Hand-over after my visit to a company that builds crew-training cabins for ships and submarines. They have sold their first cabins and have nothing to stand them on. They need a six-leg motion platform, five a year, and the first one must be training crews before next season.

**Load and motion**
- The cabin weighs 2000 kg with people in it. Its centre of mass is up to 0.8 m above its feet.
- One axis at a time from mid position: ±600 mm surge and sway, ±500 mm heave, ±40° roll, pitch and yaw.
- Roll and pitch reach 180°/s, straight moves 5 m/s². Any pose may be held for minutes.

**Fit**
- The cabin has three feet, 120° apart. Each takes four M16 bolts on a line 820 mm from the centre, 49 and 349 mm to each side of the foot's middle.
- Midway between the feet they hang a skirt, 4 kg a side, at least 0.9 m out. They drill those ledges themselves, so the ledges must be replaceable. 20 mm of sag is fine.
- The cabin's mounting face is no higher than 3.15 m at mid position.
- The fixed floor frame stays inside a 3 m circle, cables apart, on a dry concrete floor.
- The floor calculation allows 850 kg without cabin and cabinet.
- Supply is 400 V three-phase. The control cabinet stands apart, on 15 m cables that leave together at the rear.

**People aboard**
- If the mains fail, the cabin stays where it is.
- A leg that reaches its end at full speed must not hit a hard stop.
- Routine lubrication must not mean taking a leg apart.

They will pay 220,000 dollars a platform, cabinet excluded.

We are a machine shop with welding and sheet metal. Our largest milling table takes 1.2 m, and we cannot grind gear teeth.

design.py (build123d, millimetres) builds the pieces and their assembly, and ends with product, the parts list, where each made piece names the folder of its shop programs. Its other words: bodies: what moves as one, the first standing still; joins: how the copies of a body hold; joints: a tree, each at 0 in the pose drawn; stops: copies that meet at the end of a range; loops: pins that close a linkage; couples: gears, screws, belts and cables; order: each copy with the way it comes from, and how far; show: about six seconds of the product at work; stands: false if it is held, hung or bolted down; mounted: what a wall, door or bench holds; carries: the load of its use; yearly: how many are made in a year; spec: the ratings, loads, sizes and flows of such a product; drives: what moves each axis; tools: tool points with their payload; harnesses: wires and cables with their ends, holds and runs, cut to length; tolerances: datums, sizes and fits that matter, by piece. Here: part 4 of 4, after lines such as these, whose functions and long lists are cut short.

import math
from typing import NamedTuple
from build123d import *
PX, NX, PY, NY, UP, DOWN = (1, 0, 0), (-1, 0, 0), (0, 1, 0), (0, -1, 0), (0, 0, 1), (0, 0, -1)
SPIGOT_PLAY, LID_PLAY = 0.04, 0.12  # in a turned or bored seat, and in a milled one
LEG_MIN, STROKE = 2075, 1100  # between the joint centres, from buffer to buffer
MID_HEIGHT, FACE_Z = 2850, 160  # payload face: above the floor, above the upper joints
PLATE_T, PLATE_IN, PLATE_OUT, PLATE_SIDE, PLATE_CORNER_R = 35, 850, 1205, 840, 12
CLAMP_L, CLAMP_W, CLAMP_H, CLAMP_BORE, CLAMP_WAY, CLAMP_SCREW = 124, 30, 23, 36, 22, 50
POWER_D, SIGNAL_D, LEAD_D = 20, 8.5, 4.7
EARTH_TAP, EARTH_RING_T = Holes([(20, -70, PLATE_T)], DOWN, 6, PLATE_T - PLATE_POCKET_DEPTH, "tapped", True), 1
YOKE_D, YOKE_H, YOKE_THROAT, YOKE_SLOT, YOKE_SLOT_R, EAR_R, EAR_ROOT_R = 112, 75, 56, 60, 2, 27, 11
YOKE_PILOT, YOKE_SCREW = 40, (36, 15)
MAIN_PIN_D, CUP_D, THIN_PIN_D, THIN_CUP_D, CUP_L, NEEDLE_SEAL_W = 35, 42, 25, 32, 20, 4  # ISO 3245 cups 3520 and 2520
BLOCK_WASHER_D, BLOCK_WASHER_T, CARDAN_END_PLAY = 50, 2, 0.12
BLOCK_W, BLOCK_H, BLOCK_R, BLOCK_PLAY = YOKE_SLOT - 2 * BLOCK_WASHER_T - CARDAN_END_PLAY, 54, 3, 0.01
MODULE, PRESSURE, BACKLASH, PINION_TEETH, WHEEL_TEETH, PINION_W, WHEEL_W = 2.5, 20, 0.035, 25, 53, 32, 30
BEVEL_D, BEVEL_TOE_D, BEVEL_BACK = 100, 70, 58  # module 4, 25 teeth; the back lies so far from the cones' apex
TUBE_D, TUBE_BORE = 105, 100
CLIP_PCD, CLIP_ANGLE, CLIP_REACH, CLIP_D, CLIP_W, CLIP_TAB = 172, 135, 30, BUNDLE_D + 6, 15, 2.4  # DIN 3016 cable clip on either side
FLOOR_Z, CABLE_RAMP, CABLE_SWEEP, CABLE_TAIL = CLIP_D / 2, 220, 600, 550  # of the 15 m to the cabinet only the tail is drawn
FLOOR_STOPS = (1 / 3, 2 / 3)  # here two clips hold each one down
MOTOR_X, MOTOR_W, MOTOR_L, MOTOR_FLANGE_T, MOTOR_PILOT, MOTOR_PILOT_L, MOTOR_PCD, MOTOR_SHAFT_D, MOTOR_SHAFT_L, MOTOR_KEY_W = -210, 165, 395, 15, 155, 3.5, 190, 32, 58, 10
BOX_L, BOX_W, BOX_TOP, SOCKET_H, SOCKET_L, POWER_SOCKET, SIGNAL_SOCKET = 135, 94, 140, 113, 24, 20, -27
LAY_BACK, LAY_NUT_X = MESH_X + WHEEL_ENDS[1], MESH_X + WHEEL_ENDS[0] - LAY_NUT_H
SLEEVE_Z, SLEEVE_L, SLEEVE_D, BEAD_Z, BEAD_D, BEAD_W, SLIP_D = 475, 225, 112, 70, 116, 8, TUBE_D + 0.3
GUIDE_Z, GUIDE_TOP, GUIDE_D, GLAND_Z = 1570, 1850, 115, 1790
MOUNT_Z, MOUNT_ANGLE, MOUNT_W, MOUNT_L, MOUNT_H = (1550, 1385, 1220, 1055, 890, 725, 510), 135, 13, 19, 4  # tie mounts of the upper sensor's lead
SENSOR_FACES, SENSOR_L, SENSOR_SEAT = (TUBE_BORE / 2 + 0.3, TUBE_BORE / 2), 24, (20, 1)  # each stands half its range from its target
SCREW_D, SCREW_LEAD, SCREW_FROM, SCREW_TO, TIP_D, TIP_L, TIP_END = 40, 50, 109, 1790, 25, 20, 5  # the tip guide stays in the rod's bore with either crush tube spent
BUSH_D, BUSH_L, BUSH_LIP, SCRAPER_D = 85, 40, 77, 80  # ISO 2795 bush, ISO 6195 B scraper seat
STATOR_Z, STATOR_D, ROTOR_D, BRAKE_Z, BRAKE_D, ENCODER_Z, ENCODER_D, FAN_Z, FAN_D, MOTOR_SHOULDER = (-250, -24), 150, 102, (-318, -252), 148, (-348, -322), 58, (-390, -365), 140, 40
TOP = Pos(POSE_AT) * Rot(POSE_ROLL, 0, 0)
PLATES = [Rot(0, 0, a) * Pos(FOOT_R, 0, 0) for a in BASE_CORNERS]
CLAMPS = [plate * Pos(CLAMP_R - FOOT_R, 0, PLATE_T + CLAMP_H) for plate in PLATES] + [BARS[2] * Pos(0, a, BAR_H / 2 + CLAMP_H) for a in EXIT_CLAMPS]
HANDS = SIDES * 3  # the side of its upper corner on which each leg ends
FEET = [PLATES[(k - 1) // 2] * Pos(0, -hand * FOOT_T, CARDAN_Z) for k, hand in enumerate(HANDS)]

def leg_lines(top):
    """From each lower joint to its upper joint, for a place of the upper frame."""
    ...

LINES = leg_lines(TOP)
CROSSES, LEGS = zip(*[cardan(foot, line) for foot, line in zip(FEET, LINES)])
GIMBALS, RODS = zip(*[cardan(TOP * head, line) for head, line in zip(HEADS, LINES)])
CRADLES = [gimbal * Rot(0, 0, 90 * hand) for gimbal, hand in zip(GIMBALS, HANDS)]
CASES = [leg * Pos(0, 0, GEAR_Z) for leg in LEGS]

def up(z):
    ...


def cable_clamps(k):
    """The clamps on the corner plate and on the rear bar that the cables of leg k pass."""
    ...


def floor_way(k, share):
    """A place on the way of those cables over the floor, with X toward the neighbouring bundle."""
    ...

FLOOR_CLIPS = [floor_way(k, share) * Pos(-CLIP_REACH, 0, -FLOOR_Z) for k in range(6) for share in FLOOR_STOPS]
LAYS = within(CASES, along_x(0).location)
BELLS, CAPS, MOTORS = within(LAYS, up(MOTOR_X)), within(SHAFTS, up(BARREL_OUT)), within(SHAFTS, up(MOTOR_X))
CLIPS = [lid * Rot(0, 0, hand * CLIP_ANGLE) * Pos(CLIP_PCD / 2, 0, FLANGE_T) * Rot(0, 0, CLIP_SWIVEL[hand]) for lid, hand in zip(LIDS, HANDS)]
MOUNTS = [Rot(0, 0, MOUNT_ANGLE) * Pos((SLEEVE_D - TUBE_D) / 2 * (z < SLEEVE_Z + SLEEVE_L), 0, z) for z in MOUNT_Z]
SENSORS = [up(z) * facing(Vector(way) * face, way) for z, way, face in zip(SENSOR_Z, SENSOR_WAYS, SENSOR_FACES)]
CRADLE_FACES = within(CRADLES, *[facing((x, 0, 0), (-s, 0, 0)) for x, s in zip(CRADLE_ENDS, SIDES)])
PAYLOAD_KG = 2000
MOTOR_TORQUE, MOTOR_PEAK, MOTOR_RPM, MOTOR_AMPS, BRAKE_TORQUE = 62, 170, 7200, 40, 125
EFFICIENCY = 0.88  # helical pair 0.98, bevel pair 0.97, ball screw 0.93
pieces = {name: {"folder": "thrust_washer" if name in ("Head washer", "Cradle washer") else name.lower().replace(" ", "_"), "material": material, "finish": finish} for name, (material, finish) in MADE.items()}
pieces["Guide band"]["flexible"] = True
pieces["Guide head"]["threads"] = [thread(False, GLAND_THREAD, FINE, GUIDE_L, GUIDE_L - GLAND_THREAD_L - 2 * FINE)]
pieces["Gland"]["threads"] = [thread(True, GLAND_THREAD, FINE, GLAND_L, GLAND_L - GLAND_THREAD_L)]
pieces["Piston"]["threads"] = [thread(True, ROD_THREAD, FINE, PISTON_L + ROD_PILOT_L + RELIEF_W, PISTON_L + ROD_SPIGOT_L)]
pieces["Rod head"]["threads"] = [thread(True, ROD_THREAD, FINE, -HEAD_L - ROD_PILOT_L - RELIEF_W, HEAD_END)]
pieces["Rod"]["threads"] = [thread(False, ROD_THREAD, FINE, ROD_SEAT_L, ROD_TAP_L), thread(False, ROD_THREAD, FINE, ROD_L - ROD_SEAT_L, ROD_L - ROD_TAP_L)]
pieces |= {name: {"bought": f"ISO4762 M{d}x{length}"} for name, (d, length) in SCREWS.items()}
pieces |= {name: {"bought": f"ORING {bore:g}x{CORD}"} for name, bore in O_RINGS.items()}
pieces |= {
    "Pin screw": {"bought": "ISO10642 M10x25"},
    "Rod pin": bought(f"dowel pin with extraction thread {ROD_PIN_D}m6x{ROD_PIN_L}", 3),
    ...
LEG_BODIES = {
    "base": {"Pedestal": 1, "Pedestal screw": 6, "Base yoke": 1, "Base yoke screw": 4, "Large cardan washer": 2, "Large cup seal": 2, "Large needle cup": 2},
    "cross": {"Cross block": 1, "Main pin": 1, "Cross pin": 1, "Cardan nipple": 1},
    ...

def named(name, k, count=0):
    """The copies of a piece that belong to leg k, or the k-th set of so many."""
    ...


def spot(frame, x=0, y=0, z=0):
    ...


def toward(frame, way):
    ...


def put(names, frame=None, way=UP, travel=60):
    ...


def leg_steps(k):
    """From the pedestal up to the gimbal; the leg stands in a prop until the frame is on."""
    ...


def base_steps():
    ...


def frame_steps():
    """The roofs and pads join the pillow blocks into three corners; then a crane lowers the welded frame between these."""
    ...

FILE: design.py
def closing_steps():
    """Once the cables are laid: what holds them."""
    steps = [put(named(name, k), leg, UP) for k, leg in enumerate(LEGS) for name in ("Cable clip", "Clip screw")]
    steps += [put(copy, Pos()) for name, count in (("Earth lock washer", 3), ("Earth screw", 3), ("Floor clip", 12), ("Floor screw", 12)) for copy in named(name, 0, count)]
    return steps + [put(named("Clamp insert", 0, 12), Pos()), put(named("Cable clamp", 0, 12)[1::2], Pos(), UP, 30), put(named("Clamp screw", 0, 12), Pos())]


BAR_NAMES = ("Tie bar-1", "Tie bar-2", "Rear tie bar-1")
LEG_JOINS = [*[(f"{size} {part}", yoke, "press") for size, yoke in (("Large", "Base yoke"), ("Small", "Leg yoke")) for part in ("needle cup", "cup seal")],
             ("Guide bearing inner ring", "Ball screw", "press"), ("Guide bearing outer ring", "Thrust housing", "press"),
             ("Thrust bearing cone", "Ball screw", "press"), ("Pinion bearing cone", "Bevel pinion", "press"), ("Spindle seal", "Thrust housing", "press"), ("Tip bearing", "Tip bush", "press"),
             ("Tube socket", "Tube", "weld"), ("Guide head", "Tube", "weld"),  # TIG fillets outside; the bore is honed afterwards
             ("Sensor sleeve", "Tube", "glue"), ("Grease boss", "Tube", "glue"),  # epoxy
             ("Rod bush", "Gland", "press"), ("Scraper", "Gland", "press"), ("Oiler", "Gland", "press"), ("Rod pin", "Rod", "press"), ("Cap dowel", "Cradle", "press"),
             ("Lower crush tube", "Thrust housing", "glue"), ("Lower buffer", "Lower crush tube", "glue"), ("Upper crush tube", "Piston", "glue"), ("Upper buffer", "Upper crush tube", "glue"),
             *[(f"{name} {part}", host, "press") for name, host in (("Head", "Rod head"), ("Cradle", "Cradle")) for part in ("bearing", "seal")]]
RATIO = WHEEL_TEETH / PINION_TEETH
NEWTONS_PER_NM = RATIO * EFFICIENCY * 2000 * math.pi / SCREW_LEAD

bodies = {"base": ["Corner plate-1"], "platform": [copy for name in ("Side plate", "Keel", "Beam", "Gusset", "Corner wall", "Corner roof", "Guard plate", "Outrigger", "Lug") for copy in named(name, 0, 3)]}
joins = [[f"Stub axle-{i}", f"Pillow block-{i}", "press"] for i in range(1, 13)] + [[dowel, f"Pillow block-{i + 1}", "press"] for i in range(12) for dowel in named("Pillow dowel", i, 2)]
joints, loops, couples, stops, drives = [], [], [], [], []
for k, line in enumerate(LINES):
    n, leg, corner, flank = k + 1, LEGS[k], k // 2 + 1, (k - 1) // 2 % 3 + 1
    for body, names in LEG_BODIES.items():
        bodies.setdefault(body if body in ("base", "platform") else f"{body} {n}", []).extend(copy for name in names for copy in named(name, k))
    joins += [[copy, f"{host}-{n}", how] for name, host, how in LEG_JOINS for copy in named(name, k)] + [[f"Bar plug-{n}", BAR_NAMES[k // 2], "press"]]
    joins += [[mount, f"Sensor sleeve-{n}" if z < SLEEVE_Z + SLEEVE_L else f"Tube-{n}", "glue"] for mount, z in zip(named("Tie mount", k), MOUNT_Z)]
    joins += [[f"{name}-{flank}", f"Corner wall-{corner}", "weld"] for name in ("Side plate", "Beam")]  # MIG fillets, in a jig
    joins += [[f"Gusset-{corner}", f"Side plate-{flank}", "weld"], [f"Outrigger end-{n}", f"Outrigger-{flank}", "weld"]]
    shortest = LEG_MIN - line.length
    # Lean, sway, swing, rock and the rod's turn only follow the six strokes: the rated moves take 23 degrees below, and above 57 of the 65 that are free.
    # Each stroke is listed whole, but the controller and, apart from it, the pose monitor bar those mixes of strokes at which links meet or legs are overloaded
    joints += [
        {"name": f"lean {n}", "type": "hinge", "on": "base", "moves": f"cross {n}", "at": spot(leg), "axis": toward(FEET[k], PY)},
        {"name": f"sway {n}", "type": "hinge", "on": f"cross {n}", "moves": f"cylinder {n}", "at": spot(leg), "axis": toward(leg, PX)},
        {"name": f"leg {n}", "type": "turn-slide", "on": f"cylinder {n}", "moves": f"rod {n}", "at": spot(leg, z=GLAND_Z + BUSH_L / 2), "axis": toward(leg, UP), "range": [shortest, shortest + STROKE]},
        {"name": f"swing {n}", "type": "hinge", "on": f"rod {n}", "moves": f"cradle {n}", "at": spot(RODS[k]), "axis": toward(RODS[k], PX)},
        {"name": f"screw {n}", "type": "hinge", "on": f"cylinder {n}", "moves": f"spindle {n}", "at": spot(CASES[k]), "axis": toward(leg, UP)},
        {"name": f"tip {n}", "type": "hinge", "on": f"spindle {n}", "moves": f"tip guide {n}", "at": spot(leg, z=SCREW_TO + TIP_L / 2), "axis": toward(leg, UP)},
        {"name": f"bevel {n}", "type": "hinge", "on": f"cylinder {n}", "moves": f"lay shaft {n}", "at": spot(LAYS[k], z=(LAY_BACK - BEVEL_BACK) / 2), "axis": toward(leg, PX)},
        {"name": f"motor {n}", "type": "hinge", "on": f"cylinder {n}", "moves": f"rotor {n}", "at": spot(MOTORS[k], z=sum(STATOR_Z) / 2), "axis": toward(leg, PX)},
    ]
    if k == 0:
        joints += [{"name": "rock 1", "type": "hinge", "on": "cradle 1", "moves": "platform", "at": spot(CRADLES[k]), "axis": toward(CRADLES[k], PX)}]
    else:  # each of the two stub axles closes the loop
        loops += [{"between": [f"cradle {n}", "platform"], "at": spot(face, z=CUP_L / 2), "axis": toward(CRADLES[k], PX)} for face in CRADLE_FACES[2 * k:2 * k + 2]]
    # The motor drives the screw, and the screw the rod; listed from the rod back, and without what the rod's own turn adds
    couples += [{"follows": f"screw {n}", "drive": f"leg {n}.slide", "ratio": -360 / SCREW_LEAD, "between": [f"Ball screw-{n}", f"Ball nut-{n}"], "unit": True},
                {"follows": f"bevel {n}", "drive": f"screw {n}", "ratio": 1, "between": [f"Bevel pinion-{n}", f"Bevel wheel-{n}"], "unit": True},
                {"follows": f"motor {n}", "drive": f"bevel {n}", "ratio": -RATIO, "between": [f"Pinion shaft-{n}", f"Gear wheel-{n}"]}]
    stops += [{"joint": f"leg {n}.slide", "at": shortest, "between": [f"Ball nut-{n}", f"Lower buffer-{n}"]}, {"joint": f"leg {n}.slide", "at": shortest + STROKE, "between": [f"Upper buffer-{n}", f"Gland-{n}"]}]
    drives += [{"joint": f"leg {n}.slide", "by": [f"Motor case-{n}", f"Motor rotor-{n}"], "rated": int(MOTOR_TORQUE * NEWTONS_PER_NM), "peak": int(MOTOR_PEAK * NEWTONS_PER_NM),
                "speed": int(MOTOR_RPM / RATIO / 60 * SCREW_LEAD), "brake": True}]
for n in (1, 2, 3):
    joins += [[f"Beam-{n}", f"Side plate-{n}", "weld"], [f"Keel-{n}", f"Side plate-{n}", "weld"]]


def move(seconds, surge=0, sway=0, heave=0, roll=0, pitch=0, yaw=0):
    """The six strokes that bring the middle of the payload face to a pose."""
    top = Pos(surge, sway, MID_HEIGHT + heave) * Rot(roll, pitch, yaw) * up(-FACE_Z)
    return {"move": {f"leg {k + 1}.slide": round(line.length - LINES[k].length, 1) for k, line in enumerate(leg_lines(top))}, "seconds": seconds}


# The cabinet, which stands apart, has these rails
#   400 V, 3 phases, 250 A: main switch, fuses, two contactors, then six servo drives of 40 A (120 A peak), each with safe torque off and overvoltage protection, on one DC link
#   24 V, 40 A: brakes (fused 4 A each), fans (2 A each), sensors (1 A), motion controller and safety controller;  5 V, 0.2 A from each drive: its encoder
# Each leg: motor U, V, W and PE on its drive, the brake on a two-pole output of the safety controller and the fan on the 24 V rail, by the orange cable;
#   the encoder's absolute channel and the thermistor on the drive, and its sine-cosine track on the safety controller, by the green cable;
#   stroke sensors on the safety controller, by the thin blue cables.
# The stop buttons go to the safety controller: the drives ramp down, then it closes the brakes, cuts the torque and opens the contactors. Without mains the brakes close at once.
# Pose monitor: the safety controller checks the two channels of each leg against each other, and works out from the six lengths and speeds the pose at which a stop would end.
#   It trips if that pose asks over 18 kN of a leg or 60 degrees of a gimbal, if a leg strays 5 mm from its set point, or if a stroke sensor opens.
#   All six drives then lose their torque in 10 ms and the brakes bite in 60. A drive that runs away at peak from rest in any rated pose gains 0.7 kJ,
#   and stands within 120 mm, with 23 kN in a leg and 63 degrees of swing at most.
# Each brake is tested against its drive at every start. Once the torque is cut, contacts that close at rest put each motor on resistors, so that a leg whose brake slips only creeps.
# The crush tubes take 11 kJ inward and 9 kJ outward, with no help from a brake: a leg at full speed brings 6.7 kJ, and one that falls free
#   from the middle pose 8.8 kJ by the end of the crush. The leg is then overhauled.
POWER_CORES = [("U", "black", MOTOR_AMPS), ("V", "brown", MOTOR_AMPS), ("W", "grey", MOTOR_AMPS), ("PE", "green-yellow", 0),
               ("BRAKE+", "red 1 mm2", 2.6), ("BRAKE-", "blue 1 mm2", 2.6), ("FAN+", "white 1 mm2", 1.2), ("FAN-", "violet 1 mm2", 1.2)]
SIGNAL_CORES = [("+5V", "red 0.75 mm2", 0.2), ("0V", "blue 0.75 mm2", 0.2), ("CLOCK+", "violet", 0.02), ("CLOCK-", "yellow", 0.02), ("DATA+", "grey", 0.02), ("DATA-", "pink", 0.02), ("TEMP+", "brown", 0.01), ("TEMP-", "white", 0.01),
                ("SIN+", "green", 0.01), ("SIN-", "black", 0.01), ("COS+", "grey-pink", 0.01), ("COS-", "red-blue", 0.01)]
SENSOR_CORES = [("+24V", "brown", 0.03), ("0V", "blue", 0.03), ("OUT", "black", 0.01)]
SENSOR_PINS = (1, 3, 2)  # IEC 61076-2-104 with four poles; IEC 60947-5-2 puts a normally closed output on pin 2
FREE = {"power": (362, 296), "signal": (352, 318), "low": (216, 222), "high": (265, 245), "loop": (800, 820)}  # for the two legs of a corner
FREE_HIGH, FREE_EARTH, FREE_SLACK = 217, 165, 2


def over_floor(k, start, end):
    """Length and points of the stretch of a bundle that lies between two holds."""
    points = [floor_way(k, start + (end - start) * i / 4).position for i in range(5)]
    return [int(Spline(*points).length), *[list(point) for point in points[1:-1]]]


def harness(k):
    """The four cables of leg k: clipped to its gear housing, in a free loop to the corner plate, and over the floor to the rear."""
    n, hand, leg, corner, side = k + 1, HANDS[k], LEGS[k], (k - 1) // 2 % 3, k % 2
    (near, far), socket_z = cable_clamps(k), BOX_L - MOTOR_L + SOCKET_L
    lane, floor = hand * CLAMP_WAY, FLOOR_Z - PLATE_T - CLAMP_H

    def cable(end, kind, d, cores, pins=range(1, 13)):
        return {"kind": kind, "d": d, "from": "cabinet", "to": end, "cores": [[f"{end} {net} {n}", f"{end} {pin}", str(pin), colour, amps] for pin, (net, colour, amps) in zip(pins, cores)]}

    def clip(name, frame):
        return {"by": name, "at": spot(frame, CLIP_REACH, 0, CLIP_D / 2), "along": toward(frame, PY)}

    def clamp(frame, y):
        return {"by": f"Clamp insert-{2 * CLAMPS.index(frame) + 1 + (y > 0)}", "at": spot(frame, y=y), "along": toward(frame, PX)}

    ends = {name: {"on": f"Motor case-{n}", "by": plug, "at": spot(MOTORS[k], x, SOCKET_H, socket_z), "out": toward(leg, PX), "row": toward(leg, PY)}
            for name, plug, x in (("power", "M40 8", POWER_SOCKET), ("signal", "M23 12", SIGNAL_SOCKET))}
    ends |= {name: {"on": sensor, "by": "M8 4", "at": spot(leg * place, z=SENSOR_L), "out": toward(leg * place, UP), "exit": toward(leg, DOWN), "keyed": "by the length of its lead"}
             for name, sensor, place in zip(("low", "high"), named("Stroke sensor", k), SENSORS)}
    ends["cabinet"] = {"by": "open", "at": spot(far, CABLE_TAIL, lane, floor), "out": toward(far, NX)}
    ties = [f"tie {i + 1}" for i in range(len(MOUNT_Z))]
    holds = {tie: {"tie": mount, "at": spot(leg * place, TUBE_D / 2 + MOUNT_H + 3), "along": toward(leg, UP)} for tie, mount, place in zip(ties, named("Tie mount", k), MOUNTS)}
    holds |= {"clip": clip(f"Cable clip-{n}", CLIPS[k]), "corner": clamp(near, -lane), "rear": clamp(far, lane)}
    holds |= {f"floor {i + 1}": clip(name, FLOOR_CLIPS[2 * k + i]) for i, name in enumerate(named("Floor clip", k, 2))}
    across = [step for start, end, hold in zip((0, *FLOOR_STOPS), (*FLOOR_STOPS, 1), ("floor 1", "floor 2", "rear")) for step in (*over_floor(k, start, end), hold)]
    inlet = spot(CLIPS[k], CLIP_REACH, hand * 30, CLIP_D / 2 + 2)
    loop = [spot(leg, 60, hand * 180, 280), spot(near, 265, -hand * 35, 180), spot(near, 110, -lane, 25)]
    down_tube = [step for tie, above, z in zip(ties[1:], MOUNT_Z, MOUNT_Z[1:]) for step in (above - z + FREE_SLACK, tie)]
    tail = [CABLE_TAIL + FREE_SLACK, *[spot(far, x, lane, floor) for x in (CABLE_RAMP, 2 * CABLE_RAMP)]]
    runs = [["power", FREE["power"][side], inlet, "clip"], ["signal", FREE["signal"][side], inlet, "clip"],
            ["high", FREE_HIGH, ties[0], *down_tube], *[[end, FREE[lead][side], spot(leg, -110, 15, 400), inlet, "clip"] for end, lead in (("low", "low"), (ties[-1], "high"))],
            {"via": ["clip", FREE["loop"][side], *loop, "corner", *across, *tail, "cabinet"], "cover": "ties"}]
    cables = [cable("power", "4x10+2x(2x1) screened robot cable orange", POWER_D, POWER_CORES), cable("signal", "10x0.25+2x0.75 twisted pair screened robot cable green", SIGNAL_D, SIGNAL_CORES),
              *[cable(end, "3x0.34 robot cable blue", LEAD_D, SENSOR_CORES, SENSOR_PINS) for end in ("low", "high")]]
    wires = []
    if side:  # one leg of each corner takes the plate's earth wire along
        ends["earth"] = {"on": f"Corner plate-{corner + 1}", "by": "ring M6", "at": spot(PLATES[corner], *EARTH_TAP.at[0]), "out": toward(near, NX), "row": list(UP)}
        runs.append(["earth", FREE_EARTH, spot(near, 50, -lane - 10, -5), "corner"])
        wires.append([f"base PE {corner + 1}", "cabinet.earth", "earth.1", "6 mm2 green-yellow flex"])
    return {"name": f"Leg {n}", "after": "Lug screw-1", "ends": ends, "holds": holds, "runs": runs, "cables": cables, "wires": wires}


# The widths that set the lower cardan's end play: between the ears, over the block, and of each washer
SLOT_TOLERANCE, BLOCK_TOLERANCE, WASHER_TOLERANCE, GAUGE_R = 0.04, 0.02, 0.02, BLOCK_WASHER_D / 2 - 2
tolerances = {
    **{name: {"datums": [[0, YOKE_PILOT, -YOKE_H], [(YOKE_PILOT - SPIGOT_PLAY) / 2, 0, -YOKE_H - 2], [0, -YOKE_SLOT / 2, -GAUGE_R]],
              "features": [{"at": [0, YOKE_SLOT / 2, -GAUGE_R], "place": SLOT_TOLERANCE}]} for name in ("Base yoke", "Leg yoke")},
    "Cross block": {"datums": [[0, -BLOCK_W / 2, -GAUGE_R], [-BLOCK_W / 2, 0, -GAUGE_R]],
                    "features": [{"at": [x, y, -GAUGE_R], "place": BLOCK_TOLERANCE} for x, y in ((0, BLOCK_W / 2), (BLOCK_W / 2, 0))]},
    **{name: {"datums": [[GAUGE_R, 0, 0]], "features": [{"at": [GAUGE_R, 0, BLOCK_WASHER_T], "place": WASHER_TOLERANCE}]} for name in ("Large cardan washer", "Small cardan washer")},
}

product = {
    "name": "Hexapod motion simulator platform, 2 t",
    "yearly": 5,
    "pieces": pieces,
    "bodies": bodies,
    "joins": joins,
    "joints": joints,
    "loops": loops,
    "couples": couples,
    "stops": stops,
    "drives": drives,
    "tolerances": tolerances,
    "harnesses": [harness(k) for k in range(6)],
    "tools": [{"on": "Payload pad-1", "at": spot(TOP, z=FACE_Z), "payload_kg": PAYLOAD_KG}],
    "carries": [{"on": named("Payload pad", 0, 6), "newtons": round(9.81 * PAYLOAD_KG)}],
    "order": [*base_steps(), *[step for k in range(6) for step in leg_steps(k)], *frame_steps(), *closing_steps()],
    "show": [move(1, heave=-500), move(1, heave=500), move(1, surge=600), move(1, sway=-600), move(1, pitch=40), move(1, yaw=40), move(1, roll=40), {"move": {drive["joint"]: 0 for drive in drives}, "seconds": 1.2}],
    "stands": False,
    "mounted": [*named("Corner plate", 0, 3), *[copy for name in ("Anchor", "Floor clip", "Floor screw") for copy in named(name, 0, 12)]],
    "spec": {"grams": 850000, "volts": 400, "mates": [["Payload pad-1", "M16"], ["Motor bell-1", f"PCD {MOTOR_PCD}"]]},
}
